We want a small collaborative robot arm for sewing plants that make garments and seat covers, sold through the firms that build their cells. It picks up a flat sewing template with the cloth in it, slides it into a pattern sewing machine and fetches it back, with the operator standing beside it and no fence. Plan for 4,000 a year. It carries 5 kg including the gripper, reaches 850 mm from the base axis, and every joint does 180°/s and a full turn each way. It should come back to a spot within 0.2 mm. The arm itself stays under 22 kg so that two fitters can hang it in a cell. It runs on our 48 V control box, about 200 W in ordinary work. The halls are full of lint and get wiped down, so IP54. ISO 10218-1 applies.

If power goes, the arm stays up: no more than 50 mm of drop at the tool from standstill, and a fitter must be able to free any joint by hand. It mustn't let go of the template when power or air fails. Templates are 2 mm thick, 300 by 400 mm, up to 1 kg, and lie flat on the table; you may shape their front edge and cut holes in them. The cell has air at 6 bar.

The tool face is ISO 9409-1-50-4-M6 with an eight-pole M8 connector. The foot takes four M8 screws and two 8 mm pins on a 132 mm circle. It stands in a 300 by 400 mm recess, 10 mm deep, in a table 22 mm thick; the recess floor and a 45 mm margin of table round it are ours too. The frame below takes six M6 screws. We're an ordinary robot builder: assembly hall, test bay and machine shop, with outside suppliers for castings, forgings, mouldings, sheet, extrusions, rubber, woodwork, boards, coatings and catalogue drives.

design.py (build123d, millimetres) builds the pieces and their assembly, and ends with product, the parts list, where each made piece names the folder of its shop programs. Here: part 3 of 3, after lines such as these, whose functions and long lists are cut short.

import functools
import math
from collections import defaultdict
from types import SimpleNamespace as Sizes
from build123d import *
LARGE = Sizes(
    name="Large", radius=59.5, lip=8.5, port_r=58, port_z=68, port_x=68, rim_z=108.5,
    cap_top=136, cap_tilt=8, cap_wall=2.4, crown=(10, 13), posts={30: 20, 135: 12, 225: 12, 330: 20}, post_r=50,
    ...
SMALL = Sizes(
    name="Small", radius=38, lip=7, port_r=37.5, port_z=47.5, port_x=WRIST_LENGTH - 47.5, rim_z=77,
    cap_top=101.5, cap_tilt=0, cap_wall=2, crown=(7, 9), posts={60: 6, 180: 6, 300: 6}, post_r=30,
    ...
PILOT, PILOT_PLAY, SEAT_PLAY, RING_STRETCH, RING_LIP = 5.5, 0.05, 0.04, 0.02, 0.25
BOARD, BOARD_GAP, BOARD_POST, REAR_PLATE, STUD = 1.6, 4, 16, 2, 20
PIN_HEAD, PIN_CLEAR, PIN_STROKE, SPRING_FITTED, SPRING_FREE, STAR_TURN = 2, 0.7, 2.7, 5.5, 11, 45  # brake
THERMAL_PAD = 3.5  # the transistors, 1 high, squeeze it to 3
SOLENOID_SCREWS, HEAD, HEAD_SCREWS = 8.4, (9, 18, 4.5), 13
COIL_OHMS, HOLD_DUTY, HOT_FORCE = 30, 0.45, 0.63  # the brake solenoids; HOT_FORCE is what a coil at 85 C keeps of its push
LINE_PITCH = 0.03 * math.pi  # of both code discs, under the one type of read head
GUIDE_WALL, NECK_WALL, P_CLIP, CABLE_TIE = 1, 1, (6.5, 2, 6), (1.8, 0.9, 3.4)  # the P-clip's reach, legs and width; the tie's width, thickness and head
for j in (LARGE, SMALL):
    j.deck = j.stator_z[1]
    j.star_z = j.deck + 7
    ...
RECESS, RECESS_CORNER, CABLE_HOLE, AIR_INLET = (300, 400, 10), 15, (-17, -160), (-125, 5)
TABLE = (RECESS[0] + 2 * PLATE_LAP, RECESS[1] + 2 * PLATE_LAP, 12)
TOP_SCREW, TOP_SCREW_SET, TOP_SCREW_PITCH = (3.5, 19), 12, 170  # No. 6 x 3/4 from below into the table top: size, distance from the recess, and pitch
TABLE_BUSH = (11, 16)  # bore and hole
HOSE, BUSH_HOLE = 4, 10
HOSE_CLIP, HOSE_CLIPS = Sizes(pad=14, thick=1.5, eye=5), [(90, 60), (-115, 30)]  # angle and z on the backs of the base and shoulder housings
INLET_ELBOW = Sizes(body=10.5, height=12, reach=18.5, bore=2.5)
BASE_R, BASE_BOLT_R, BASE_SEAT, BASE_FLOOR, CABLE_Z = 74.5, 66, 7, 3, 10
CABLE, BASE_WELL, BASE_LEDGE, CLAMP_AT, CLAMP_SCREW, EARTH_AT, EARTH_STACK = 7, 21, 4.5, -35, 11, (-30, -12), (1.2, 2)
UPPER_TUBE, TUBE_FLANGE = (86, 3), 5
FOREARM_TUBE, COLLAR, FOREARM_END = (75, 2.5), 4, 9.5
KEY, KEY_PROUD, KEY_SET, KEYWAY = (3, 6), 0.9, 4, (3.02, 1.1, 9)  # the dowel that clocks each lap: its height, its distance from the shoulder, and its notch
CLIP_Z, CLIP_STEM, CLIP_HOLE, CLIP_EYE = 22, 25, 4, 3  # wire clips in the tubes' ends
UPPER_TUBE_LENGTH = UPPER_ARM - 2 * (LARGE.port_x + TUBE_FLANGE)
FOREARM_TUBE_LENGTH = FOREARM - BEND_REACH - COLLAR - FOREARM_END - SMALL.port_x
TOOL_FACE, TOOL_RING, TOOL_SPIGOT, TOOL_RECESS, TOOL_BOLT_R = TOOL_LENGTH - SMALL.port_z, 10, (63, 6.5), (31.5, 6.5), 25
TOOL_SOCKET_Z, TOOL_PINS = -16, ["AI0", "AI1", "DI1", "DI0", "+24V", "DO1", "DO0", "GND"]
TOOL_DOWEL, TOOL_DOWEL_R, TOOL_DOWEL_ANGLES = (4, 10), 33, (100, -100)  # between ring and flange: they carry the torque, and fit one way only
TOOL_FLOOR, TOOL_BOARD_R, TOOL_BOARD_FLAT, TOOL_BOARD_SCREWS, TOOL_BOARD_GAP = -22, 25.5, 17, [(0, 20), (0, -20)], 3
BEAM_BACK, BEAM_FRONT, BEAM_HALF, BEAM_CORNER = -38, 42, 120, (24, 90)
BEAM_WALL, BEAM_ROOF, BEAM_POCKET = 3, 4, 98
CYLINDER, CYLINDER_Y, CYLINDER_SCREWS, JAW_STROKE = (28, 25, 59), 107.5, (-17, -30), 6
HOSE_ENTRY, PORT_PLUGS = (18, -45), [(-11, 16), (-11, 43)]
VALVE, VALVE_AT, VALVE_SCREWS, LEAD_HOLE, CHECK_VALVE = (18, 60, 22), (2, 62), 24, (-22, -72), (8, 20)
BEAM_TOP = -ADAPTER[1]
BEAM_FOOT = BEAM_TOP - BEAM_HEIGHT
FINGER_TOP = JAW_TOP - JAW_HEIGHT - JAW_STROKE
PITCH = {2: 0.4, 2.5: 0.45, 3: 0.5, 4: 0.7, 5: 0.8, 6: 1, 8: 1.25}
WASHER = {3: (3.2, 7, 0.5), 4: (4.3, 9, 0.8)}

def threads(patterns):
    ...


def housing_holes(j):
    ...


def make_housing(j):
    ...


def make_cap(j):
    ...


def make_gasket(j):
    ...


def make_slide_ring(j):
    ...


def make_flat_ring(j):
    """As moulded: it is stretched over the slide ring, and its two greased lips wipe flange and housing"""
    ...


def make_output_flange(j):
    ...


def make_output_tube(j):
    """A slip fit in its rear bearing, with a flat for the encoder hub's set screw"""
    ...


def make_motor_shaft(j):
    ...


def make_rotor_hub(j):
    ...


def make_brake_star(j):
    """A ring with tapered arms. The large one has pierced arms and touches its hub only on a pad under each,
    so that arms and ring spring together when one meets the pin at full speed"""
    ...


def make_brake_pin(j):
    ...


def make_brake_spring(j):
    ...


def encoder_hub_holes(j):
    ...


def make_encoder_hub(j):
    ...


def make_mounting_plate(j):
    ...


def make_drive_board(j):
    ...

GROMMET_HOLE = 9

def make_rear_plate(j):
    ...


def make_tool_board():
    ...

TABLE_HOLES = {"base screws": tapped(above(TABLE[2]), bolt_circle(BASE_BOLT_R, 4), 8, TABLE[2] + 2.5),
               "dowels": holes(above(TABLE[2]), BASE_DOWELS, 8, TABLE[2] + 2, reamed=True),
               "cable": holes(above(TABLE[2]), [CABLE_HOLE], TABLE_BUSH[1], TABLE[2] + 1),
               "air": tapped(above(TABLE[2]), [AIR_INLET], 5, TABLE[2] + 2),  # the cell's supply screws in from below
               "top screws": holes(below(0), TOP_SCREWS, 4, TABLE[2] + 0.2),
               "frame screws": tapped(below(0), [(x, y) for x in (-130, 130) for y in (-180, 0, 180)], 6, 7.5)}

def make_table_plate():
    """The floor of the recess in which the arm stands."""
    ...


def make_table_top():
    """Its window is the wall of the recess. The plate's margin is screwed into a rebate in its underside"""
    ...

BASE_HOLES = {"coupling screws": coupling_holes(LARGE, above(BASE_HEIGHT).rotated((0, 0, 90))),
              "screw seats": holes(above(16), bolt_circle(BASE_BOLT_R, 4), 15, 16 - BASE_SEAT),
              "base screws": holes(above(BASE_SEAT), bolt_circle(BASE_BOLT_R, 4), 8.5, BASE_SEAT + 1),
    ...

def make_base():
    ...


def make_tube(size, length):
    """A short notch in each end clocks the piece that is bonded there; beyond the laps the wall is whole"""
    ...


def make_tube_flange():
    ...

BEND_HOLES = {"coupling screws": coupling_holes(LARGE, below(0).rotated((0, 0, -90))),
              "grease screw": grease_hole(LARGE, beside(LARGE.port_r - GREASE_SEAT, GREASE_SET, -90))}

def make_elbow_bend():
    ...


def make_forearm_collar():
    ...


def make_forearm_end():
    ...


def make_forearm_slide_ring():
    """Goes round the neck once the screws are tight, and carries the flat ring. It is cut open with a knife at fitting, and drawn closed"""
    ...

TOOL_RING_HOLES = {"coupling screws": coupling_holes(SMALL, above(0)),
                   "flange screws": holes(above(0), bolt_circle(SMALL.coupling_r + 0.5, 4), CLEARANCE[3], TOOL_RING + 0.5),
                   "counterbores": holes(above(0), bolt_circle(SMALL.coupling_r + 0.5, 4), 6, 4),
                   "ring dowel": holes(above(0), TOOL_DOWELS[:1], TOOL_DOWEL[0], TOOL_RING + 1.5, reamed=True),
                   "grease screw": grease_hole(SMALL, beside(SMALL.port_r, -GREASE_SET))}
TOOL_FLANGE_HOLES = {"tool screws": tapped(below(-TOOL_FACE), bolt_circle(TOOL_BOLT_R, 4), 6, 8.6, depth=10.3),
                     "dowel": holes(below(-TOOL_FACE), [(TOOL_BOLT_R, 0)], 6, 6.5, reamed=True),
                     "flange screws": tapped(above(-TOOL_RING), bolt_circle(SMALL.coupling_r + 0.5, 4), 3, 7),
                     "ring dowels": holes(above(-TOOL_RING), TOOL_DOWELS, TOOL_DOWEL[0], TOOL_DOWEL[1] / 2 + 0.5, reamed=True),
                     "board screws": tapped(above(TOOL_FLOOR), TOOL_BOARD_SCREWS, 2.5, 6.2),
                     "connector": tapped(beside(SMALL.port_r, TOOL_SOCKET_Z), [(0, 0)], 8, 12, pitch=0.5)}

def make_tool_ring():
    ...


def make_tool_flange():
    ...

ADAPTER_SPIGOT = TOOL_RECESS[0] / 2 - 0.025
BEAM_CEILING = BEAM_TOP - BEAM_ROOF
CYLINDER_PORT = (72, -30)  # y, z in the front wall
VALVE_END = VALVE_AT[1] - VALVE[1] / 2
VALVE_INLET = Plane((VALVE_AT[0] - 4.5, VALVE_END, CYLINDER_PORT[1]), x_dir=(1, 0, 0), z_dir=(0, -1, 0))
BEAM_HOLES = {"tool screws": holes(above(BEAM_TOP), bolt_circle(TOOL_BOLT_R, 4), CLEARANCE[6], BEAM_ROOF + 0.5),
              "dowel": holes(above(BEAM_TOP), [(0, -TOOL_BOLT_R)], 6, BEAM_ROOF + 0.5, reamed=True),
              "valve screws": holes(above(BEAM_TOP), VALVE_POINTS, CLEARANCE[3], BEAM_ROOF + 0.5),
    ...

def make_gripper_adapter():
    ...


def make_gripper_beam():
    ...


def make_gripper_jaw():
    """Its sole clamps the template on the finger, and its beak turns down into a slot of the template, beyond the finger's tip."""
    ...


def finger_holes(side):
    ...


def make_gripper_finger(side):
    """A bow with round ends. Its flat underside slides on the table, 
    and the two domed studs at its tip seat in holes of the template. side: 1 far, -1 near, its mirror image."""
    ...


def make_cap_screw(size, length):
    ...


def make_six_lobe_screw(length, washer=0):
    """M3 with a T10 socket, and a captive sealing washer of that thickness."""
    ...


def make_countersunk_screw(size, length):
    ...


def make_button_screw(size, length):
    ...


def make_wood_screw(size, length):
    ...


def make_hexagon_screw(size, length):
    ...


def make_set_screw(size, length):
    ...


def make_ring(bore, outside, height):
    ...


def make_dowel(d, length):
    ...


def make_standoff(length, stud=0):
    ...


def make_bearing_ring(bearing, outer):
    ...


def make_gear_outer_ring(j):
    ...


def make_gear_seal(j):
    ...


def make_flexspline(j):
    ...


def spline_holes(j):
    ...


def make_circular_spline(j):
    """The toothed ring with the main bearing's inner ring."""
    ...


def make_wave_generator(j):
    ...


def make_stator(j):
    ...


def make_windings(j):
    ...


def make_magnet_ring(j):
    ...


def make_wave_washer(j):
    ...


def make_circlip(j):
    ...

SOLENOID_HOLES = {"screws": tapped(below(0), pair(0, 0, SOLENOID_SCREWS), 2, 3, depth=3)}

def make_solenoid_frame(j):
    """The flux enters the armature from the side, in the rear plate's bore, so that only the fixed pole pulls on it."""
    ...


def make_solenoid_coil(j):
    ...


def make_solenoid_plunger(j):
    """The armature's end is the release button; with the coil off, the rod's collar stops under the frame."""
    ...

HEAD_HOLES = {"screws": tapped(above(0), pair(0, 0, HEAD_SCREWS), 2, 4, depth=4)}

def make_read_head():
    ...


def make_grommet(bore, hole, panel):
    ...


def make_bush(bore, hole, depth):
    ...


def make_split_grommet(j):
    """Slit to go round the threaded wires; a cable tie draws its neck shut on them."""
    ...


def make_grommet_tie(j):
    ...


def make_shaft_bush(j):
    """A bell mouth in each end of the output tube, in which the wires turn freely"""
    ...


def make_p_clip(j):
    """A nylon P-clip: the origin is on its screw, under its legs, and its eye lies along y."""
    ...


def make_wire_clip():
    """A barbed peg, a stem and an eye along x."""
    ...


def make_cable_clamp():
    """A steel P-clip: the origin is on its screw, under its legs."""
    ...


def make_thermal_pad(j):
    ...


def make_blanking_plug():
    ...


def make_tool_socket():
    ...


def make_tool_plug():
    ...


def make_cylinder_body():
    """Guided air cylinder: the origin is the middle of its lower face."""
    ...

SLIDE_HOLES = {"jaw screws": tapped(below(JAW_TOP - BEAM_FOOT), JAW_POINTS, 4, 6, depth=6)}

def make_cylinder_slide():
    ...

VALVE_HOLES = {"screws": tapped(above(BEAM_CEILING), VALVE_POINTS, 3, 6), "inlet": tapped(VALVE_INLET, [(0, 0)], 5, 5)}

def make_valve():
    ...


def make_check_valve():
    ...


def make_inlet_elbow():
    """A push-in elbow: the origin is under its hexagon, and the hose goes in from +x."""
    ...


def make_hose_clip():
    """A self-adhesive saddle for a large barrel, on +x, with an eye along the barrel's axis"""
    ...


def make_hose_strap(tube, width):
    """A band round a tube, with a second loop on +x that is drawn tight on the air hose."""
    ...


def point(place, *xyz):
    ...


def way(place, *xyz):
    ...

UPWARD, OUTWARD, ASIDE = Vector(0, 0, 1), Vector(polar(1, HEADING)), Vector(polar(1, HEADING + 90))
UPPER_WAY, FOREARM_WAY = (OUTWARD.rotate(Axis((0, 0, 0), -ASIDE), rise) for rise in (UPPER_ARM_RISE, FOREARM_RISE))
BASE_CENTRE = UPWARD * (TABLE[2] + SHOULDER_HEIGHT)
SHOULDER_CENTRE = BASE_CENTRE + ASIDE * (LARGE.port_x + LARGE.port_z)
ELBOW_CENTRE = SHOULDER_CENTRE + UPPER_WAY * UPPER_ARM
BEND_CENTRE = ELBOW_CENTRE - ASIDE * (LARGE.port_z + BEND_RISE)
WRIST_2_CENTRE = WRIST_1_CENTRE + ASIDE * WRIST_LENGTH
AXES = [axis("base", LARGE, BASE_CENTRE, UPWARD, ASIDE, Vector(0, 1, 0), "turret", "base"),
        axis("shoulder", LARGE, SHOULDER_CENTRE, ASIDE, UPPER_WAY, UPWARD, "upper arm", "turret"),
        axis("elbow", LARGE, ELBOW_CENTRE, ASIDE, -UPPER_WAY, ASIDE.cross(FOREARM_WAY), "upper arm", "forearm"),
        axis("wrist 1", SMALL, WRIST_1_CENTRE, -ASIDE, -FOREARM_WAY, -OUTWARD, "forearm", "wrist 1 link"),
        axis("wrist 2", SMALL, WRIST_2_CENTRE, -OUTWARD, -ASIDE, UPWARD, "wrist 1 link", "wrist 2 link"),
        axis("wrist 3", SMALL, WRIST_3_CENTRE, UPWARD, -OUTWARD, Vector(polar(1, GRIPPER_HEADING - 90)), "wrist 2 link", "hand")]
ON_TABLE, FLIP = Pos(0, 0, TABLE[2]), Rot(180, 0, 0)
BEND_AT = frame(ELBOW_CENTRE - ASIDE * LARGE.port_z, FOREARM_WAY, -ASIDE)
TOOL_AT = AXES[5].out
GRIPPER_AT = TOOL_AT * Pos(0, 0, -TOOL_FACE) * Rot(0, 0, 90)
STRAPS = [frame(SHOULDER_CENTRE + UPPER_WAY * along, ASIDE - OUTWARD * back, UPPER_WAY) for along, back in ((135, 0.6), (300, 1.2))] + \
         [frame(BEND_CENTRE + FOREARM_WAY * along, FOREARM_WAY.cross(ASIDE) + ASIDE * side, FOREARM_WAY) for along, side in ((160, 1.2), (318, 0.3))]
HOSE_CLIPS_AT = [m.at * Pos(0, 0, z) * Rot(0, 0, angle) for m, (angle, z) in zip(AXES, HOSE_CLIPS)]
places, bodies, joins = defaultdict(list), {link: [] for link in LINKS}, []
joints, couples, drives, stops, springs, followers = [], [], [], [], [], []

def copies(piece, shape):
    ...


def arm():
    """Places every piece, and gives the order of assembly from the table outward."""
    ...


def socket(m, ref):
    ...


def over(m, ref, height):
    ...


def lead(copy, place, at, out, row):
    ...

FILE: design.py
def own_leads(m):
    """Motor, brake and encoder leads of one joint."""
    j, top = m.j, m.j.board_z + BOARD
    motor, head, brake = (m.at * Rot(0, 0, a) for a in (j.lead_angle, j.head_angle, j.pin_angle))
    lane, coils, edge = j.board_r - (4, 2.4)[j is SMALL], j.stator_r - j.stator_rim, j.board_r - 1.6
    gauge, amps = ("AWG18 silicone", 9) if j is LARGE else ("AWG22 silicone", 3.4)
    sensor = ["red", "black", "white", "grey", "violet"]
    wall = {"by": "glue", "on": m.case[0], "at": point(motor, j.radius - j.wall - (4.2, 3)[j is SMALL], 0, j.star_z + 3), "along": m.cap}  # clear of the star
    sets = [("motor", "J5", lead(m.windings, motor, (coils, 0, j.deck + 2.3), (1, 0, 0), (0, 1, 0)),
             ["wall", CUT.motor[j.name], point(motor, lane + 0.6, 0, top + 12), point(motor, lane - 3, 0, top + 21)], ["U", "V", "W"], gauge, ["blue", "green", "yellow"], amps),
            ("brake", "J6", lead(m.coil, brake, (j.pin_r - j.solenoid[0] / 2, 0, top + 10), (-1, 0, 0), (0, 1, 0)), [over(m, "J6", 13)], ["+12V_ON", "BRAKE"], "AWG28 PTFE", ["red", "blue"],
             round(12 * HOLD_DUTY / COIL_OHMS, 2)),
            ("motor encoder", "J7", lead(m.head, head, (j.disc_r - 2 + HEAD[0] / 2, 0, j.plate_z - 3), (1, 0, 0), (0, 1, 0)),
             [point(head, edge, 0, j.plate_z + 2), point(head, edge, 0, top + 5), over(m, "J7", 12)], ["+3V3", "GND", "ENC_A", "ENC_B", "ENC_Z"], "AWG30 PTFE", sensor, 0.03),
            ("output encoder", "J8", lead(m.reader, m.at, (1 - j.ring_r - HEAD[0] / 2, 4, j.rear_z - 2.6), (-1, 0, 0), (0, 1, 0)),
             [over(m, "J8", 12)], ["+3V3", "GND", "ABS_CLK", "ABS_DATA", "ABS_CS"], "AWG30 PTFE", sensor, 0.03)]
    return [{"name": f"{m.name} {name}", "after": {"J5": m.windings[0], "J8": f"@{m.name} rear set"}.get(ref, m.board[0]),
             "ends": {"unit": end, "board": socket(m, ref) | ({"after": m.board[0]} if ref == "J5" else {})},
             "holds": {"wall": wall} if ref == "J5" else {}, "runs": [["unit", LEAD_LENGTHS[j.name][k], *points, "board"]],
             "wires": [[net, f"unit.{n + 1}", f"board.{n + 1}", f"{wire} {colour}", load] for n, (net, colour) in enumerate(zip(nets, colours))]}
            for k, (name, ref, end, points, nets, wire, colours, load) in enumerate(sets)]


def joint_wires(m):
    """A joint's own wire set, from its board to the grommet over the hollow shaft."""
    j = m.j
    return Sizes(ends={"power a": socket(m, "J1"), "bus a": socket(m, "J3")}, pins=board_pins("a"), last="grommet",
                 holds={"grommet": {"by": m.grommet[0], "at": point(m.at, 0, 0, j.grip_z), "along": m.cap, "after": m.tie[0]}},
                 runs=[[end, tail, point(m.at, j.sockets[ref][0] / 2, j.sockets[ref][1] / 2, j.rear_z + (10, 20)[j is LARGE]), "grommet"]
                       for end, ref, tail in zip(("power a", "bus a"), ("J1", "J3"), TAIL_LENGTHS[j.name][:2])])


def board_pins(side):
    return [f"{end} {side}.{n}" for end in ("power", "bus") for n in (1, 2)]


def port_end(m, after, side="b"):
    """In through the side port's window, up behind the wire guard and past the board's edge to a tie on a standoff, and over into the sockets."""
    j, tie = m.j, f"tie {side}"
    lane, top = (j.board_flat + j.radius - j.wall) / 2, j.board_z + BOARD
    ends = {f"{end} {side}": {**socket(m, ref), "after": after} for end, ref in (("power", "J2"), ("bus", "J4"))}
    return Sizes(ends=ends, pins=board_pins(side), last=tie, way=[point(m.at, lane, 2, j.port_z + 8), point(m.at, lane - 1, j.window[0] - 9, top)],
                 holds={tie: {"tie": m.board_posts[0], "at": point(m.at, *j.tie, top + 10), "along": m.cap, "after": after}},
                 runs=[[tie, length, (over(m, ref, high) + point(m.at, *j.tie, top + high)) / 2, end]
                       for end, ref, high, length in zip(ends, ("J2", "J4"), (24, 21), TAIL_LENGTHS[j.name][2:])])


def tube_end(m, after, side="b"):
    """The same, from the clip in a tube's end."""
    end, clip = port_end(m, after, side), f"clip {side}"
    return Sizes(ends=end.ends, pins=end.pins, last=clip, way=[], holds={**end.holds, clip: {"by": m.clip[0], "at": m.clip_at, "along": way(m.at, 1, 0, 0)}},
                 runs=[*end.runs, [clip, CUT.clip[m.j.name], *end.way, end.last]])


def plug_end(m, plug, *tail):
    """In a bow across the output flange to its P-clip, and on to a plug."""
    flange, r, z = m.out * Rot(0, 0, m.j.p_clip[1]), m.j.p_clip[0] + P_CLIP[0], -PILOT - (m.j.bundle + P_CLIP[1]) / 2
    return Sizes(ends={"plug": plug}, pins=[f"plug.{n + 1}" for n in range(4)], last="clip", way=[point(flange, 0.3 * r, 0.25 * r, z - 4.5), point(flange, 0.8 * r, 0.35 * r, z - 1)],
                 holds={"clip": {"by": m.p_clip[0], "at": point(flange, r, 0, z), "along": way(flange, 0, 1, 0), "after": m.p_clip[0]}}, runs=[["clip", *tail, "plug"]])


def link(name, after, first, second, between, j, amps=None, cover="twisted"):
    """The power pair and the bus pair from one board to the next, each twisted over its whole length."""
    rail, gauge = ("+48V", "AWG20") if j is LARGE else ("+48V_F>+48V", "AWG24")
    cores = [(rail, gauge, "red", amps or j.amps), ("GND", gauge, "black", amps or j.amps), ("BUS_A", "AWG26", "white", 0.05), ("BUS_B", "AWG26", "black", 0.05)]
    runs = [*((run, "twisted") for run in first.runs), ([first.last, *between, *second.way, second.last], cover), *((run, "twisted") for run in second.runs)]
    return {"name": name, "after": after, "ends": first.ends | second.ends, "holds": first.holds | second.holds, "runs": [{"via": run, "cover": kind} for run, kind in runs],
            "wires": [[net, a, b, f"{size} PTFE flex {colour}", load] for (net, size, colour, load), a, b in zip(cores, first.pins, second.pins)]}


def joint_link(name, m, second, length, *points, amps=None):
    """Laid straight through the hollow shaft in a braided sleeve, while the joint is on the bench. Nothing grips it where it leaves the shaft:
    it twists from the grommet to the first hold in the next link, into which its free end is fed before the two are coupled."""
    shaft = [point(m.at, 0, 0, z) for z in (m.j.ring_z, -m.j.boss[1])]
    return link(name, f"@{m.name} rear set", joint_wires(m), second, [length, *shaft, *points], m.j, amps, "braid")


# Cut lengths
LEAD_LENGTHS = {"Large": (19, 25, 60, 25), "Small": (15, 24, 50, 24)}
TAIL_LENGTHS = {"Large": (55, 65, 30, 39), "Small": (31, 37, 34, 25)}
CUT = Sizes(cable=(122, 27, 6), cores=42, earth=28, base=(174, 45), shoulder=180, upper_arm=248, forearm=540, wrist=160, clip={"Large": 85, "Small": 90}, tool=(138, 66),
            motor={"Large": 61, "Small": 50}, socket=15, plug=90, valve=150, jaws=(156, 66))


def hose(name, start, end, run, **holds):
    return {"name": name, "ends": {"from": start, "to": end}, "holds": holds, "runs": [["from", *run, "to"]],
            "cables": [{"kind": "white PU hose", "d": HOSE, "from": "from", "to": "to"}]}


def fitting(copy, at, out, place=GRIPPER_AT):
    return {"on": copy, "by": "fitting", "at": point(place, *at), "out": way(place, *out)}


# The air hose: free lengths from hold to hold, each with the points (outward, aside, up from a joint's centre) along which the fitter leads it.
# Its four service loops take up a full turn each way of every joint that they cross; their slack lies behind the arm
HOSE_RUN = Sizes(
    base=(520, (-82, -25, -62), (-95, -30, 15), (-100, 5, 50), (-115, 55, 30), (-115, 80, -30), (-100, 60, -72), (-80, 25, -76), (-66, 3, -50)),
    shoulder=(540, (-66, 8, 35), (-95, 65, 45), (-145, 140, 5), (-165, 125, -45), (-125, 65, -45), (-90, 30, -25), (-68, 55, -10)),
    rise=(205, (-68, 5, 0), (-55, 35, 50), (-12, 42, 105)), upper_arm=168,
    elbow=(760, (-40, 70, -75), (-75, 135, -70), (-110, 110, -70), (-90, 20, -75), (-75, -70, -50), (-55, -135, -10), (5, -168, 0), (75, -135, -30)), forearm=162,
    wrist=(810, (-5, -60, 52), (-10, 40, 45), (-25, 160, 5), (15, 195, -15), (50, 120, 20), (70, 30, 62), (95, -15, 66), (118, -44, 46), (120, -50, 0)), valve=75)

def air_hose():
    def loop(centre, length, *points):
        return [length, *(centre + OUTWARD * out + ASIDE * side + UPWARD * up for out, side, up in points)]

    def eye(copy, place, r):
        return {"by": copy, "at": point(place, r, 0, 0), "along": way(place, 0, 0, 1)}

    clips = {f"clip {k + 1}": eye(f"Hose clip-{k + 1}", place, LARGE.radius + HOSE_CLIP.eye) for k, place in enumerate(HOSE_CLIPS_AT)}
    ties = zip(("Upper arm tie-1", "Upper arm tie-2", "Forearm tie-1", "Forearm strap-1"), STRAPS, [UPPER_TUBE] * 2 + [FOREARM_TUBE] * 2)
    eyes = {f"eye {k + 1}": eye(copy, place, tube[0] / 2 + 1 + HOSE / 2) for k, (copy, place, tube) in enumerate(ties)}
    run = HOSE_RUN
    return hose("Air hose", fitting("Inlet elbow-1", (INLET_ELBOW.reach, 0, INLET_ELBOW.height), (1, 0, 0), ON_TABLE * Pos(*AIR_INLET)),
                fitting("Check valve-1", VALVE_INLET.offset(CHECK_VALVE[1]).origin, VALVE_INLET.z_dir),
                [*loop(BASE_CENTRE, *run.base), "clip 1", *loop(BASE_CENTRE, *run.shoulder), "clip 2", *loop(SHOULDER_CENTRE, *run.rise), "eye 1", run.upper_arm, "eye 2",
                 *loop(ELBOW_CENTRE, *run.elbow), "eye 3", run.forearm, "eye 4", *loop(WRIST_2_CENTRE, *run.wrist), "beam", run.valve],
                **clips, **eyes, beam=eye("Hose bush-1", GRIPPER_AT * Pos(*HOSE_ENTRY, BEAM_TOP - 2), 0))


def harnesses():
    base, shoulder, elbow, wrist_1, wrist_2, wrist_3 = AXES
    cable_z, inward, hand = TABLE[2] + CABLE_Z, Vector(0, 1, 0), GRIPPER_AT
    inline = {"by": "Mini-Fit 2x2", "at": (28, 0, cable_z)}
    cores = [("+48V", "plug.1", 0.75, "red", LARGE.amps), ("GND", "plug.2", 0.75, "black", LARGE.amps), ("BUS_A", "plug.3", 0.25, "white", 0.05),
             ("BUS_B", "plug.4", 0.25, "blue", 0.05), ("PE", "earth.1", 0.75, "green-yellow", 0)]
    supply = {"name": "Base cable", "after": "Screw M4x6-1",
              "ends": {"box": {"by": "open", "at": (*CABLE_HOLE, 2), "out": UPWARD}, "strip": {"by": "strip", "at": (0, CLAMP_AT + CUT.cable[2], cable_z), "along": inward},
                       "plug": {**inline, "out": -inward, "mates": "Base wires.plug", "fitted_in_place": True},
                       "earth": {"on": "Screw M4x6-2", "by": "ring M4", "at": (*EARTH_AT, TABLE[2] + BASE_LEDGE + EARTH_STACK[0]), "out": (1, 0, 0), "row": UPWARD, "fitted_in_place": True}},
              "holds": {"sleeve": {"by": "Cable sleeve-1", "at": (0, CLAMP_AT - CUT.cable[1], cable_z), "along": inward},
                        "clamp": {"by": "Cable clamp-1", "at": (0, CLAMP_AT, cable_z), "along": inward}},
              "runs": [["box", CUT.cable[0], "sleeve", CUT.cable[1], "clamp", CUT.cable[2], "strip"], {"via": ["strip", CUT.cores, "plug"], "cover": "twisted"}, ["strip", CUT.earth, "earth"]],
              "cables": [{"kind": "3x0.75 white screened robot cable with a twisted pair", "d": CABLE, "from": "box", "to": "strip",
                          "cores": [[net, str(n + 1), str(n + 1), f"{colour} {size} mm2", amps] for n, (net, _, size, colour, amps) in enumerate(cores)]}],
              "wires": [[net, f"strip.{n + 1}", pin, f"{size} mm2 {colour}", amps] for n, (net, pin, size, colour, amps) in enumerate(cores)]}
    forearm = tube_end(wrist_1, "@wrist 1 joint")
    forearm.holds["clip b"]["after"] = "@forearm"
    links = [joint_link("Base wires", base, plug_end(base, {**inline, "out": inward, "mates": "Base cable.plug", "after": "@base joint"}, CUT.base[1], (20, 31, cable_z)), CUT.base[0]),
             joint_link("Shoulder wires", shoulder, port_end(base, "@shoulder joint"), CUT.shoulder),
             link("Upper arm wires", "@elbow flange", tube_end(shoulder, "@upper tube", "a"), tube_end(elbow, "@elbow joint"), [CUT.upper_arm], LARGE),
             joint_link("Forearm wires", elbow, forearm, CUT.forearm, point(BEND_AT, 15, 0, 42), BEND_CENTRE + FOREARM_WAY * 80, amps=SMALL.amps),
             joint_link("Wrist 2 wires", wrist_1, port_end(wrist_2, "@wrist 2 joint"), CUT.wrist),
             joint_link("Wrist 3 wires", wrist_2, port_end(wrist_3, "@wrist 3 joint"), CUT.wrist),
             joint_link("Tool wires", wrist_3, plug_end(wrist_3, {"board": "Tool board-1", "ref": "J1"}, CUT.tool[1],
                                                        *(point(TOOL_AT, x, y, -10) for x, y in ((18, 13), (21, -4), (11, -11), (3, -6)))), CUT.tool[0], amps=0.6)]
    connector = {"name": "Tool connector leads", "after": "Tool board-1",
                 "ends": {"socket": {**lead(["Tool socket-1"], TOOL_AT, (SMALL.port_r - 9, 0, TOOL_SOCKET_Z), (-1, 0, 0), (0, 1, 0)), "pitch": 0.75},
                          "board": {"board": "Tool board-1", "ref": "J2"}},
                 "runs": [["socket", CUT.socket, "board"]],
                 "wires": [[net, f"socket.{n + 1}", f"board.{n + 1}", f"AWG30 PTFE {colour}", 0.6 if net in ("+24V", "GND") else 0.05]
                           for n, (net, colour) in enumerate(zip(TOOL_PINS, "white brown green yellow grey pink blue red".split()))]}
    valve_z, back = BEAM_CEILING - VALVE[2] / 2, VALVE_AT[0] - VALVE[0] / 2
    valve = {"name": "Valve lead", "after": "Tool plug-1",
             "ends": {"plug": {"on": "Tool socket-1", "drawn": "Tool plug-1", "by": "M8 8", "at": point(hand, -22, -SMALL.port_r - 13, TOOL_FACE + TOOL_SOCKET_Z), "out": way(hand, -1, 0, 0)},
                      "valve": {**lead(["Valve-1"], hand, (back, VALVE_END + 10, valve_z), (-1, 0, 0), (0, 1, 0)), "by": "screw"}},
             "holds": {"bush": {"by": "Lead bush-1", "at": point(hand, *LEAD_HOLE, BEAM_TOP - 2), "along": UPWARD}},
             "runs": [["plug", CUT.plug, point(hand, -46, -58, 14), "bush", CUT.valve, "valve"]],
             "cables": [{"kind": "3x0.14 cable", "d": 3.4, "from": "plug", "to": "valve",
                         "cores": [["+24V", "5", "1", "grey", 0.05], ["DO0", "7", "2", "blue", 0.05], ["DO1", "6", "3", "pink", 0.05]]}]}

    jaws = [hose(f"Jaw hose {k + 1}", fitting("Valve-1", at, out),
                 fitting(f"Cylinder body-{k + 1}", (BEAM_FRONT + CYLINDER[0] - 6, side * (CYLINDER_Y - CYLINDER[1] / 2), CYLINDER_PORT[1]), (0, -side, 0)),
                 [CUT.jaws[k], point(hand, BEAM_FRONT - 1, side * CYLINDER_PORT[0], CYLINDER_PORT[1])])
            for k, (side, at, out) in enumerate([(-1, (VALVE_AT[0] + 5, VALVE_END, CYLINDER_PORT[1]), (0, -1, 0)),
                                                 (1, (back + VALVE[0], *CYLINDER_PORT), (1, 0, 0))])]
    return [*(harness for m in AXES for harness in own_leads(m)), supply, *links, connector, valve, *jaws, air_hose()]


# ---------------------------------------------------------------- parts list

GREY, BLUE, BRIGHT, BLACK = "#7d8083 paint", "#9cc3e6 plastic", "aluminium", "black rubber"
WROUGHT, SHEET, TOUGH = "aluminium 6061-T6", "aluminium 5052-H32", "alloy steel 42CrMo4"
STAR_STEEL = {"Large": ("spring steel", 50), "Small": ("steel C45", 45)}  # with HRC: they yield at about 1550 and 1250 MPa
# The 42CrMo4 is bought quenched and tempered, and the gaskets' foam is closed-cell EPDM
# Screws, studs and standoffs go in with thread locker; cap screws and the tool socket with sealant


def made(name, material, finish, patterns=None, **more):
    return {name: {"folder": name.lower().replace(" ", "_"), "material": material, "finish": finish, **({"threads": threads(patterns)} if patterns else {}), **more}}


def unit(what, material, finish, grams, **more):
    return {"bought": what, "material": material, "finish": finish, "grams": grams, **more}


def axial_thread(male, d, pitch, start, end):
    return {"male": male, "d": d, "pitch": pitch, "from": [0, 0, start], "to": [0, 0, end]}


def six_lobe_screw(length, more=""):
    return unit(f"six-lobe socket head screw ISO 14579 M3 x {length}{more}", "stainless steel", "stainless steel", round(0.5 + 0.045 * length, 1),
                threads=[axial_thread(True, 3, 0.5, 0, -length)])


def standoff(length, stud=0):
    return unit(f"hexagon standoff M3 x {length}, " + (f"male and female, stud {stud}" if stud else "female at both ends"), "brass", "nickel", round(0.16 * length + 0.05 * stud, 1),
                threads=[axial_thread(bool(stud), 3, 0.5, 0, -stud or 7), axial_thread(False, 3, 0.5, length, length - min(length - 1, 7))])


def module_pieces(j):
    size = (LARGE, SMALL).index(j)
    gear = f"strain wave reducer, hat type with crossed roller bearing, size {j.gear}, 100 to 1, {j.rated} N m average, {(157, 28)[size]} N m peak"
    motor = ("frameless torque motor 85 x 13, bore 51, 1.4 N m, 48 V, 3200 rpm", "frameless torque motor 50 x 8, bore 26, 0.25 N m, 48 V, 5000 rpm")[size]
    solenoid = ("push solenoid, frame {2} x {1} x {0}, ".format(*j.solenoid) + f"conical pole, stroke {PIN_STROKE}, brass rod {(18, 15)[size]}, {COIL_OHMS} ohm, class F: "
                f"holds {j.push[1]} N seated on {(12 * HOLD_DUTY) ** 2 / COIL_OHMS:.0f} W without end, pulls in with {j.push[0]} N on a pulse of 12 V")
    thin = "thin section ball bearing {}, {} x {} x {}".format(*j.tube_bearing)
    bought = {
        "main bearing": unit(gear, "bearing steel", "grey steel", (540, 160)[size]),
        "flexspline": unit(gear, "alloy steel", "bright steel", (110, 33)[size]),
        "circular spline": unit(gear, "bearing steel", "bright steel", (570, 145)[size], threads=threads(spline_holes(j))),
        "wave generator": unit(gear, "bearing steel", "bright steel", (170, 30)[size]),
        "lip seal": unit(gear, "rubber NBR", BLACK, (4, 2)[size]),
        "stator": unit(motor, "electrical steel", "grey steel", (164, 40)[size]),
        "windings": unit(motor, "copper", "copper", (168, 43)[size]),
        "rotor": unit(motor, "steel and magnets", "nickel", (120, 33)[size]),
        "shaft bearing inner": {"bought": f"BEARING {j.bearing[0]}"},  # sealed on both sides, to keep the gear's grease in
        "shaft bearing outer": {"bought": f"BEARING {j.bearing[0]}"},
        "tube bearing inner": unit(thin, "bearing steel", "bright steel", (1.2, 0.5)[size]),
        "tube bearing outer": unit(thin, "bearing steel", "bright steel", (2.2, 0.9)[size]),
        "gear screw": {"bought": f"ISO4762 M{j.screw}x{j.gear_screw}"},
        "spline screw": {"bought": f"ISO4762 M{j.screw}x{j.spline_screw}"},
        "coupling screw": {"bought": f"ISO4017 M{j.screw}x{j.coupling_length}", "finish": "stainless steel"},
        "coupling washer": {"bought": f"ISO7089 M{j.screw}", "finish": "stainless steel"},
        "wave washer": unit(f"wave spring washer {j.star_bore} x {j.washer[0]} x {j.washer[1]}, free height {j.clutch[0]}, {j.clutch[1]} N at {j.wave}",
                            "spring steel", "blackened steel", (3.3, 0.9)[size], flexible=True),
        "snap ring": unit(f"shaft circlip DIN 471 {j.star_bore} x {j.clip[1]}", "spring steel", "blackened steel", (6, 1.3)[size], flexible=True),
        "solenoid frame": unit(solenoid, "mild steel", "zinc steel", (8.5, 7)[size], threads=threads(SOLENOID_HOLES)),
        "solenoid coil": unit(solenoid, "copper", "blue plastic", (8, 6)[size]),
        "solenoid plunger": unit(solenoid, "mild steel", "bright steel", (4, 2.2)[size]),
        "code disc": unit(f"reflective code disc {2 * j.disc_r}, bore {j.disc_bore} H6, {j.lines} lines with index, pitch {1000 * LINE_PITCH:.0f} um", "stainless steel", "chrome", (11, 5)[size]),
        "encoder ring": unit(f"magnetic code ring {2 * j.ring_r:g}, bore {j.tube_bearing[1] + 4} H6, absolute, 18 bit", "stainless steel", "black plastic", (15, 6)[size]),
        "plate standoff": standoff(j.post, 6),
        "board standoff": standoff(BOARD_POST),
        "thermal pad": unit("thermal gap pad {} x {} x {}, soft, self-adhesive".format(*j.pad[2:], THERMAL_PAD), "silicone", "grey rubber", (5, 1.5)[size]),
        "grommet": unit(f"split rubber sleeve grommet for a {GROMMET_HOLE} hole, bore {j.bundle}, neck {j.neck}", "rubber", BLACK, (0.6, 0.5)[size]),
        "grommet tie": unit(f"cable tie {CABLE_TIE[0]} x 71", "PA6", "black plastic", 0.1, flexible=True),
        "shaft bush": unit(f"nylon bell-mouth bush for a {j.tube_bore} hole, bore {j.tube_bore - 2 * GUIDE_WALL}", "PA6", "black plastic", (0.3, 0.2)[size]),
        "P-clip": unit(f"nylon P-clip {j.bundle} mm, M3", "PA6", "black plastic", 0.2),
    }
    pieces = {f"{j.name} {name}": entry for name, entry in bought.items()}
    for name, *rest in [("housing", "aluminium A380", GREY, housing_holes(j)), ("cap", "PP", BLUE), ("cap gasket", "foam", BLACK), ("flat ring", "rubber NBR", ("grey rubber", BLACK)[size]),
                        ("slide ring", "PTFE", "white plastic"), ("output flange", "aluminium 7075-T6", BRIGHT), ("output tube", "stainless steel 304", "stainless steel"),
                        ("motor shaft", TOUGH, "blackened steel"), ("rotor hub", TOUGH, "blackened steel"),
                        ("brake star", STAR_STEEL[j.name][0], "blackened steel"), ("encoder hub", WROUGHT, BRIGHT, encoder_hub_holes(j)),
                        ("mounting plate", SHEET, BRIGHT), ("rear plate", SHEET, BRIGHT), ("drive board", "FR4", "green")]:
        pieces |= made(f"{j.name} {name}", *rest)
    return pieces | made(f"{j.brake} pin", "tool steel O1", "blackened steel") | made(f"{j.brake} spring", "stainless steel 304", "stainless steel")


PIECES = {
    **module_pieces(LARGE), **module_pieces(SMALL),
    **made("Table plate", WROUGHT, "#b4b6ba paint", TABLE_HOLES), **made("Table top", "MDF", "white paint"), **made("Base", WROUGHT, BRIGHT, BASE_HOLES),
    **made("Upper tube", "aluminium 6063-T6", BRIGHT), **made("Tube flange", WROUGHT, BRIGHT), **made("Elbow bend", "aluminium A356", GREY, BEND_HOLES),
    **made("Forearm collar", WROUGHT, BRIGHT), **made("Forearm tube", "aluminium 6063-T6", BRIGHT), **made("Forearm end", WROUGHT, BRIGHT),
    **made("Tool ring", WROUGHT, BRIGHT, TOOL_RING_HOLES), **made("Tool flange", WROUGHT, BRIGHT, TOOL_FLANGE_HOLES), **made("Tool board", "FR4", "green"),
    **made("Gripper adapter", WROUGHT, BRIGHT), **made("Gripper beam", WROUGHT, BRIGHT, BEAM_HOLES), **made("Gripper jaw", WROUGHT, BRIGHT),
    **made("Gripper finger", WROUGHT, BRIGHT, finger_holes(1)), **made("Near gripper finger", WROUGHT, BRIGHT, finger_holes(-1)),
    **made("Forearm slide ring", "PTFE", "white plastic", flexible=True),
    **{f"Screw {size}": {"bought": f"ISO4762 {size}", "finish": "blackened steel"} for size in ("M2x5", "M2x6")},
    **{f"Screw {size}": {"bought": f"ISO4762 {size}", "finish": "stainless steel"} for size in ("M3x6", "M3x8", "M3x12", "M4x6", "M4x12", "M4x30", "M6x20")},
    "Screw M4x40": {"bought": "ISO10642 M4x40", "finish": "stainless steel"}, "Finger stud": {"bought": "ISO7380 M3x5", "finish": "stainless steel"},
    **{name: {"bought": f"ISO4762 {size}", "finish": "stainless steel"}
       for name, size in (("Base screw", "M8x18"), ("Tool board screw", "M2.5x10"))},
    "Cap screw": six_lobe_screw(6), "Table top screw": {"bought": "WOOD {}x{}".format(*TOP_SCREW), "finish": "zinc steel"},
    **{name: six_lobe_screw(j.lock_screw, ", with captive sealing washer") for name, j in (("Grease screw", SMALL), ("Large grease screw", LARGE))},
    **{f"Cap standoff {length} mm": standoff(length, 6) for length in (6, 12, 20)},
    "Set screw": {"bought": "ISO4026 M3x4"}, "Stud": {"bought": f"ISO4026 M3x{STUD}"}, "Base dowel": {"bought": "ISO2338 8x16"}, "Tool dowel": {"bought": "ISO2338 6x18"},
    "Key dowel": {"bought": "ISO2338 {}x{}".format(*KEY)}, "Ring dowel": {"bought": "ISO2338 {}x{}".format(*TOOL_DOWEL)},
    "Wire clip": unit(f"push-in wire standoff clip, {CLIP_STEM} high, for a {CLIP_HOLE} hole", "PA6", "white plastic", 0.4),
    "Cable clamp": unit(f"screen clamp, tinned steel P-clip {CABLE} mm, M4", "mild steel", "zinc steel", 3),
    "Earth washer": unit("serrated lock washer DIN 6798 A 4.3", "spring steel", "zinc steel", 0.2),
    "Motor encoder head": unit(f"optical encoder read head, incremental, for a pitch of {1000 * LINE_PITCH:.0f} um, 3.3 V, with leads", "PBT", "black plastic", 2, threads=threads(HEAD_HOLES)),
    "Output encoder head": unit("magnetic encoder read head, absolute, 3.3 V, with leads", "PBT", "#7a5a48 plastic", 2, threads=threads(HEAD_HOLES)),
    "Board spacer": unit(f"spacer sleeve 3.2 x 6 x {BOARD_GAP}", "aluminium", BRIGHT, 0.2),
    "Tool board spacer": unit(f"spacer sleeve 2.7 x 5 x {TOOL_BOARD_GAP}", "aluminium", BRIGHT, 0.1),
    "Finger spacer": unit(f"spacer sleeve 4.3 x 8 x {BEAM_FOOT - FINGER_TOP}", "aluminium", BRIGHT, 2.6),
    "Cable sleeve": unit("strain relief sleeve 7 x 10.5 x 28", "rubber", "grey rubber", 1.5),
    "Blanking plug": unit("rubber blanking plug for an 8 hole", "rubber", "white rubber", 0.3),
    "Tool socket": unit("M8 panel connector, 8 poles, 30 V 1.5 A, with leads", "brass", "nickel", 5,
                        threads=[axial_thread(True, 8, 0.5, 0, -9), axial_thread(True, 8, 1, 1, 7)]),
    "Tool plug": unit("M8 angled plug, 8 poles, moulded on its lead", "TPU", "black plastic", 6, threads=[axial_thread(False, 8, 1, 2, 7)]),
    "Lead bush": unit("rubber cable bush for a 10 hole, bore 3.4", "rubber", BLACK, 0.6),
    "Table bush": unit("rubber cable bush for a {1} hole, bore {0}".format(*TABLE_BUSH), "rubber", "grey rubber", 1.8),
    "Hose bush": unit(f"rubber strain relief bush for a {BUSH_HOLE} hole, bore {HOSE}", "rubber", BLACK, 0.6),
    "Hose grommet": unit("rubber grommet for a 10 hole, bore 7", "rubber", BLACK, 0.4),
    "Valve": unit("3/2 bistable solenoid valve, two coils of 24 V 1 W, with silencer, M5 inlet and two push-in outlets for 4 mm hose", "aluminium", "black plastic", 65,
                  threads=threads(VALVE_HOLES)),
    "Inlet elbow": unit("push-in elbow M5, 4 mm tube, swivelling, 10 bar", "PBT", "black plastic", 5.2, threads=[axial_thread(True, 5, PITCH[5], 0, -4)]),
    "Check valve": unit("push-in fitting with check valve, M5, for 4 mm hose, 10 bar", "brass", "nickel", 6, threads=[axial_thread(True, 5, PITCH[5], 0, -4)]),
    "Cylinder body": unit("twin-rod air cylinder 10 x 6, spring return, with push-in fitting", "aluminium", BRIGHT, 90),
    "Cylinder slide": unit("twin-rod air cylinder 10 x 6, spring return, with push-in fitting", "stainless steel", "stainless steel", 32, threads=threads(SLIDE_HOLES)),
    "Hose clip": unit(f"self-adhesive hose clip {HOSE} mm, with acrylic foam tape", "PA6", "black plastic", 0.7),
    "Upper arm tie": unit("double-loop cable tie 3.6 x 370", "PA6", "black plastic", 1.3, flexible=True),
    "Forearm tie": unit("double-loop cable tie 3.6 x 300", "PA6", "black plastic", 1.1, flexible=True),
    "Forearm strap": unit("hook and loop strap 20 x 300 with a hose loop", "fabric", "black fabric", 4, flexible=True),
}

# The tool dowel's holes are held close to the centring recess and its spigot
TOLERANCES = {
    "Tool flange": {"general": "ISO 2768-mK", "datums": [(0, TOOL_BOLT_R, -TOOL_FACE), (0, TOOL_RECESS[0] / 2, 3 - TOOL_FACE)],
                    "features": [{"at": (TOOL_BOLT_R, 0, 3 - TOOL_FACE), "size": "H7", "position": 0.02}, {"at": (0, TOOL_RECESS[0] / 2, 3 - TOOL_FACE), "size": "H7"}]},
    "Gripper adapter": {"general": "ISO 2768-mK", "datums": [(0, TOOL_BOLT_R, 0), (0, ADAPTER_SPIGOT, 2)],
                        "features": [{"at": (0, -TOOL_BOLT_R, -3), "size": "H7", "position": 0.02}, {"at": (0, ADAPTER_SPIGOT, 2), "size": "h7"}]}}

AT_TABLE = {"base": 0, "shoulder": 2, "elbow": 0.6, "wrist 1": 2.6, "wrist 3": 0}
UNDER_TEMPLATE = {"base": 1, "shoulder": 7, "elbow": -7.4, "wrist 1": -0.4, "wrist 3": -1}
LIFTED = {"base": 1, "shoulder": -7, "elbow": -15.5, "wrist 1": -22.5, "wrist 2": 0, "wrist 3": -1}
SHOW = [{"move": AT_TABLE, "seconds": 0.4}, {"move": UNDER_TEMPLATE, "seconds": 0.5},
        {"move": {"near jaw": JAW_STROKE, "far jaw": JAW_STROKE}, "seconds": 0.3},
        {"move": LIFTED, "seconds": 0.8},
        {"move": {"base": -70, "shoulder": 12, "elbow": -42, "wrist 1": -30, "wrist 3": 70}, "seconds": 1.5},
        {"move": {"wrist 2": 35}, "seconds": 0.6},
        {"move": LIFTED, "seconds": 1.5}, {"move": UNDER_TEMPLATE, "seconds": 0.8},
        {"move": {"near jaw": 0, "far jaw": 0}, "seconds": 0.3},
        {"move": AT_TABLE, "seconds": 0.5}, {"move": {"shoulder": 0, "elbow": 0, "wrist 1": 0}, "seconds": 0.4}]

if __name__ == "__main__":
    order = arm()
    assembly = Compound(children=[
        *copies("Table plate", make_table_plate()),  # Table plate
        *copies("Table top", make_table_top()),  # Table top
        *copies("Table top screw", make_wood_screw(*TOP_SCREW)),  # Table top screw
        *copies("Inlet elbow", make_inlet_elbow()),  # Inlet elbow
        *copies("Base", make_base()),  # Base
        *copies("Tube flange", make_tube_flange()),  # Tube flange
        *copies("Elbow bend", make_elbow_bend()),  # Elbow bend
        *copies("Forearm collar", make_forearm_collar()),  # Forearm collar
        *copies("Forearm end", make_forearm_end()),  # Forearm end
        *copies("Forearm slide ring", make_forearm_slide_ring()),  # Forearm slide ring
        *copies("Key dowel", make_dowel(*KEY)),  # Key dowel
        *copies("Wire clip", make_wire_clip()),  # Wire clip
        *copies("Tool ring", make_tool_ring()),  # Tool ring
        *copies("Tool flange", make_tool_flange()),  # Tool flange
        *copies("Tool board", make_tool_board()),  # Tool board
        *copies("Tool socket", make_tool_socket()),  # Tool socket
        *copies("Tool plug", make_tool_plug()),  # Tool plug
        *copies("Blanking plug", make_blanking_plug()),  # Blanking plug
        *copies("Upper tube", make_tube(UPPER_TUBE, UPPER_TUBE_LENGTH)),  # Upper tube
        *copies("Forearm tube", make_tube(FOREARM_TUBE, FOREARM_TUBE_LENGTH)),  # Forearm tube
        *copies("Large housing", make_housing(LARGE)),  # Large housing
        *copies("Large cap", make_cap(LARGE)),  # Large cap
        *copies("Large flat ring", make_flat_ring(LARGE)),  # Large flat ring
        *copies("Large slide ring", make_slide_ring(LARGE)),  # Large slide ring
        *copies("Large output flange", make_output_flange(LARGE)),  # Large output flange
        *copies("Large output tube", make_output_tube(LARGE)),  # Large output tube
        *copies("Large motor shaft", make_motor_shaft(LARGE)),  # Large motor shaft
        *copies("Large rotor hub", make_rotor_hub(LARGE)),  # Large rotor hub
        *copies("Large brake star", make_brake_star(LARGE)),  # Large brake star
        *copies("Large encoder hub", make_encoder_hub(LARGE)),  # Large encoder hub
        *copies("Large mounting plate", make_mounting_plate(LARGE)),  # Large mounting plate
        *copies("Large rear plate", make_rear_plate(LARGE)),  # Large rear plate
        *copies("Large drive board", make_drive_board(LARGE)),  # Large drive board
        *copies("Large flexspline", make_flexspline(LARGE)),  # Large flexspline
        *copies("Large circular spline", make_circular_spline(LARGE)),  # Large circular spline
        *copies("Large wave generator", make_wave_generator(LARGE)),  # Large wave generator
        *copies("Large stator", make_stator(LARGE)),  # Large stator
        *copies("Large windings", make_windings(LARGE)),  # Large windings
        *copies("Large solenoid plunger", make_solenoid_plunger(LARGE)),  # Large solenoid plunger
        *copies("Large thermal pad", make_thermal_pad(LARGE)),  # Large thermal pad
        *copies("Large cap gasket", make_gasket(LARGE)),  # Large cap gasket
        *copies("Large main bearing", make_gear_outer_ring(LARGE)),  # Large main bearing
        *copies("Large lip seal", make_gear_seal(LARGE)),  # Large lip seal
        *copies("Large rotor", make_magnet_ring(LARGE)),  # Large rotor
        *copies("Large shaft bearing inner", make_bearing_ring(LARGE.bearing, outer=False)),  # Large shaft bearing inner
        *copies("Large shaft bearing outer", make_bearing_ring(LARGE.bearing, outer=True)),  # Large shaft bearing outer
        *copies("Large tube bearing inner", make_bearing_ring(LARGE.tube_bearing, outer=False)),  # Large tube bearing inner
        *copies("Large tube bearing outer", make_bearing_ring(LARGE.tube_bearing, outer=True)),  # Large tube bearing outer
        *copies("Large gear screw", make_cap_screw(LARGE.screw, LARGE.gear_screw)),  # Large gear screw
        *copies("Large spline screw", make_cap_screw(LARGE.screw, LARGE.spline_screw)),  # Large spline screw
        *copies("Large coupling screw", make_hexagon_screw(LARGE.screw, LARGE.coupling_length)),  # Large coupling screw
        *copies("Large coupling washer", make_ring(*WASHER[LARGE.screw])),  # Large coupling washer
        *copies("Large wave washer", make_wave_washer(LARGE)),  # Large wave washer
        *copies("Large snap ring", make_circlip(LARGE)),  # Large snap ring
        *copies("Large solenoid frame", make_solenoid_frame(LARGE)),  # Large solenoid frame
        *copies("Large solenoid coil", make_solenoid_coil(LARGE)),  # Large solenoid coil
        *copies("Large code disc", make_ring(LARGE.disc_bore, 2 * LARGE.disc_r, 0.6)),  # Large code disc
        *copies("Large encoder ring", make_ring(LARGE.tube_bearing[1] + 4, 2 * LARGE.ring_r, 2)),  # Large encoder ring
        *copies("Large plate standoff", make_standoff(LARGE.post, 6)),  # Large plate standoff
        *copies("Large board standoff", make_standoff(BOARD_POST)),  # Large board standoff
        *copies("Large grommet", make_split_grommet(LARGE)),  # Large grommet
        *copies("Large grommet tie", make_grommet_tie(LARGE)),  # Large grommet tie
        *copies("Large P-clip", make_p_clip(LARGE)),  # Large P-clip
        *copies("Large shaft bush", make_shaft_bush(LARGE)),  # Large shaft bush
        *copies("Small housing", make_housing(SMALL)),  # Small housing
        *copies("Small cap", make_cap(SMALL)),  # Small cap
        *copies("Small flat ring", make_flat_ring(SMALL)),  # Small flat ring
        *copies("Small slide ring", make_slide_ring(SMALL)),  # Small slide ring
        *copies("Small output flange", make_output_flange(SMALL)),  # Small output flange
        *copies("Small output tube", make_output_tube(SMALL)),  # Small output tube
        *copies("Small motor shaft", make_motor_shaft(SMALL)),  # Small motor shaft
        *copies("Small rotor hub", make_rotor_hub(SMALL)),  # Small rotor hub
        *copies("Small brake star", make_brake_star(SMALL)),  # Small brake star
        *copies("Small encoder hub", make_encoder_hub(SMALL)),  # Small encoder hub
        *copies("Small mounting plate", make_mounting_plate(SMALL)),  # Small mounting plate
        *copies("Small rear plate", make_rear_plate(SMALL)),  # Small rear plate
        *copies("Small drive board", make_drive_board(SMALL)),  # Small drive board
        *copies("Small flexspline", make_flexspline(SMALL)),  # Small flexspline
        *copies("Small circular spline", make_circular_spline(SMALL)),  # Small circular spline
        *copies("Small wave generator", make_wave_generator(SMALL)),  # Small wave generator
        *copies("Small stator", make_stator(SMALL)),  # Small stator
        *copies("Small windings", make_windings(SMALL)),  # Small windings
        *copies("Small solenoid plunger", make_solenoid_plunger(SMALL)),  # Small solenoid plunger
        *copies("Small thermal pad", make_thermal_pad(SMALL)),  # Small thermal pad
        *copies("Small cap gasket", make_gasket(SMALL)),  # Small cap gasket
        *copies("Small main bearing", make_gear_outer_ring(SMALL)),  # Small main bearing
        *copies("Small lip seal", make_gear_seal(SMALL)),  # Small lip seal
        *copies("Small rotor", make_magnet_ring(SMALL)),  # Small rotor
        *copies("Small shaft bearing inner", make_bearing_ring(SMALL.bearing, outer=False)),  # Small shaft bearing inner
        *copies("Small shaft bearing outer", make_bearing_ring(SMALL.bearing, outer=True)),  # Small shaft bearing outer
        *copies("Small tube bearing inner", make_bearing_ring(SMALL.tube_bearing, outer=False)),  # Small tube bearing inner
        *copies("Small tube bearing outer", make_bearing_ring(SMALL.tube_bearing, outer=True)),  # Small tube bearing outer
        *copies("Small gear screw", make_cap_screw(SMALL.screw, SMALL.gear_screw)),  # Small gear screw
        *copies("Small spline screw", make_cap_screw(SMALL.screw, SMALL.spline_screw)),  # Small spline screw
        *copies("Small coupling screw", make_hexagon_screw(SMALL.screw, SMALL.coupling_length)),  # Small coupling screw
        *copies("Small coupling washer", make_ring(*WASHER[SMALL.screw])),  # Small coupling washer
        *copies("Small wave washer", make_wave_washer(SMALL)),  # Small wave washer
        *copies("Small snap ring", make_circlip(SMALL)),  # Small snap ring
        *copies("Small solenoid frame", make_solenoid_frame(SMALL)),  # Small solenoid frame
        *copies("Small solenoid coil", make_solenoid_coil(SMALL)),  # Small solenoid coil
        *copies("Small code disc", make_ring(SMALL.disc_bore, 2 * SMALL.disc_r, 0.6)),  # Small code disc

        *copies("Small encoder ring", make_ring(SMALL.tube_bearing[1] + 4, 2 * SMALL.ring_r, 2)),  # Small encoder ring
        *copies("Small plate standoff", make_standoff(SMALL.post, 6)),  # Small plate standoff
        *copies("Small board standoff", make_standoff(BOARD_POST)),  # Small board standoff
        *copies("Small grommet", make_split_grommet(SMALL)),  # Small grommet
        *copies("Small grommet tie", make_grommet_tie(SMALL)),  # Small grommet tie
        *copies("Small P-clip", make_p_clip(SMALL)),  # Small P-clip
        *copies("Small shaft bush", make_shaft_bush(SMALL)),  # Small shaft bush
        *copies("Brake pin", make_brake_pin(SMALL)),  # Brake pin
        *copies("Large brake pin", make_brake_pin(LARGE)),  # Large brake pin
        *copies("Brake spring", make_brake_spring(SMALL)),  # Brake spring
        *copies("Large brake spring", make_brake_spring(LARGE)),  # Large brake spring
        *copies("Gripper adapter", make_gripper_adapter()),  # Gripper adapter
        *copies("Gripper beam", make_gripper_beam()),  # Gripper beam
        *copies("Gripper jaw", make_gripper_jaw()),  # Gripper jaw
        *copies("Gripper finger", make_gripper_finger(1)),  # Gripper finger
        *copies("Near gripper finger", make_gripper_finger(-1)),  # Near gripper finger
        *copies("Finger stud", make_button_screw(3, 5)),  # Finger stud
        *copies("Cylinder body", make_cylinder_body()),  # Cylinder body
        *copies("Cylinder slide", make_cylinder_slide()),  # Cylinder slide
        *copies("Valve", make_valve()),  # Valve
        *copies("Check valve", make_check_valve()),  # Check valve
        *copies("Hose bush", make_bush(HOSE, BUSH_HOLE, BEAM_ROOF)),  # Hose bush
        *copies("Motor encoder head", make_read_head()),  # Motor encoder head
        *copies("Output encoder head", make_read_head()),  # Output encoder head
        *copies("Board spacer", make_ring(3.2, 6, BOARD_GAP)),  # Board spacer
        *copies("Tool board spacer", make_ring(2.7, 5, TOOL_BOARD_GAP)),  # Tool board spacer
        *copies("Finger spacer", make_ring(4.3, 8, BEAM_FOOT - FINGER_TOP)),  # Finger spacer
        *copies("Cable sleeve", make_ring(CABLE, 10.5, 28)),  # Cable sleeve
        *copies("Cable clamp", make_cable_clamp()),  # Cable clamp
        *copies("Earth washer", make_ring(4.3, 8, EARTH_STACK[0])),  # Earth washer
        *copies("Lead bush", make_bush(3.4, 10, BEAM_ROOF)),  # Lead bush
        *copies("Table bush", make_bush(*TABLE_BUSH, TABLE[2])),  # Table bush
        *copies("Hose grommet", make_grommet(7, 10, BEAM_WALL)),  # Hose grommet
        *copies("Stud", make_set_screw(3, STUD)),  # Stud
        *copies("Hose clip", make_hose_clip()),  # Hose clip
        *copies("Upper arm tie", make_hose_strap(UPPER_TUBE[0], 3.6)),  # Upper arm tie
        *copies("Forearm tie", make_hose_strap(FOREARM_TUBE[0], 3.6)),  # Forearm tie
        *copies("Forearm strap", make_hose_strap(FOREARM_TUBE[0], 20)),  # Forearm strap
        *copies("Base screw", make_cap_screw(8, 18)),  # Base screw
        *copies("Cap screw", make_six_lobe_screw(6)),  # Cap screw
        *copies("Grease screw", make_six_lobe_screw(SMALL.lock_screw, 0.8)),  # Grease screw
        *copies("Large grease screw", make_six_lobe_screw(LARGE.lock_screw, 0.8)),  # Large grease screw
        *copies("Tool board screw", make_cap_screw(2.5, 10)),  # Tool board screw
        *copies("Set screw", make_set_screw(3, 4)),  # Set screw
        *copies("Base dowel", make_dowel(8, 16)),  # Base dowel
        *copies("Ring dowel", make_dowel(*TOOL_DOWEL)),  # Ring dowel
        *copies("Tool dowel", make_dowel(6, 18)),  # Tool dowel
        *copies("Cap standoff 6 mm", make_standoff(6, 6)),  # Cap standoff 6 mm
        *copies("Cap standoff 12 mm", make_standoff(12, 6)),  # Cap standoff 12 mm
        *copies("Cap standoff 20 mm", make_standoff(20, 6)),  # Cap standoff 20 mm
        *copies("Screw M2x5", make_cap_screw(2, 5)),  # Screw M2x5
        *copies("Screw M2x6", make_cap_screw(2, 6)),  # Screw M2x6
        *copies("Screw M3x6", make_cap_screw(3, 6)),  # Screw M3x6
        *copies("Screw M3x8", make_cap_screw(3, 8)),  # Screw M3x8
        *copies("Screw M3x12", make_cap_screw(3, 12)),  # Screw M3x12
        *copies("Screw M4x12", make_cap_screw(4, 12)),  # Screw M4x12
        *copies("Screw M4x30", make_cap_screw(4, 30)),  # Screw M4x30
        *copies("Screw M4x40", make_countersunk_screw(4, 40)),  # Screw M4x40
        *copies("Screw M4x6", make_cap_screw(4, 6)),  # Screw M4x6
        *copies("Screw M6x20", make_cap_screw(6, 20)),  # Screw M6x20
    ])
    product = {
        "name": "Six-axis collaborative robot arm", "yearly": 4000, "pieces": PIECES, "bodies": bodies, "joins": joins, "joints": joints,
        "couples": couples, "drives": drives, "stops": stops, "springs": springs, "followers": followers, "order": order, "show": SHOW,
        "harnesses": harnesses(), "tolerances": TOLERANCES, "stands": False, "mounted": ["Table plate-1"],
        "tools": [{"on": "Tool flange-1", "at": GRIPPER_AT.position, "payload_kg": 5}],
        # The arm weighs 18.4 kg; the table plate (4.8 kg), the table top's margin (0.9 kg) and the gripper (1.1 kg) are estimates.
        "spec": {"grams": 25200, "volts": 48, "watts": 200, "ip": 54, "mates": [["Tool flange-1", "PCD 50"], ["Base-1", "PCD 132"]]},
    }
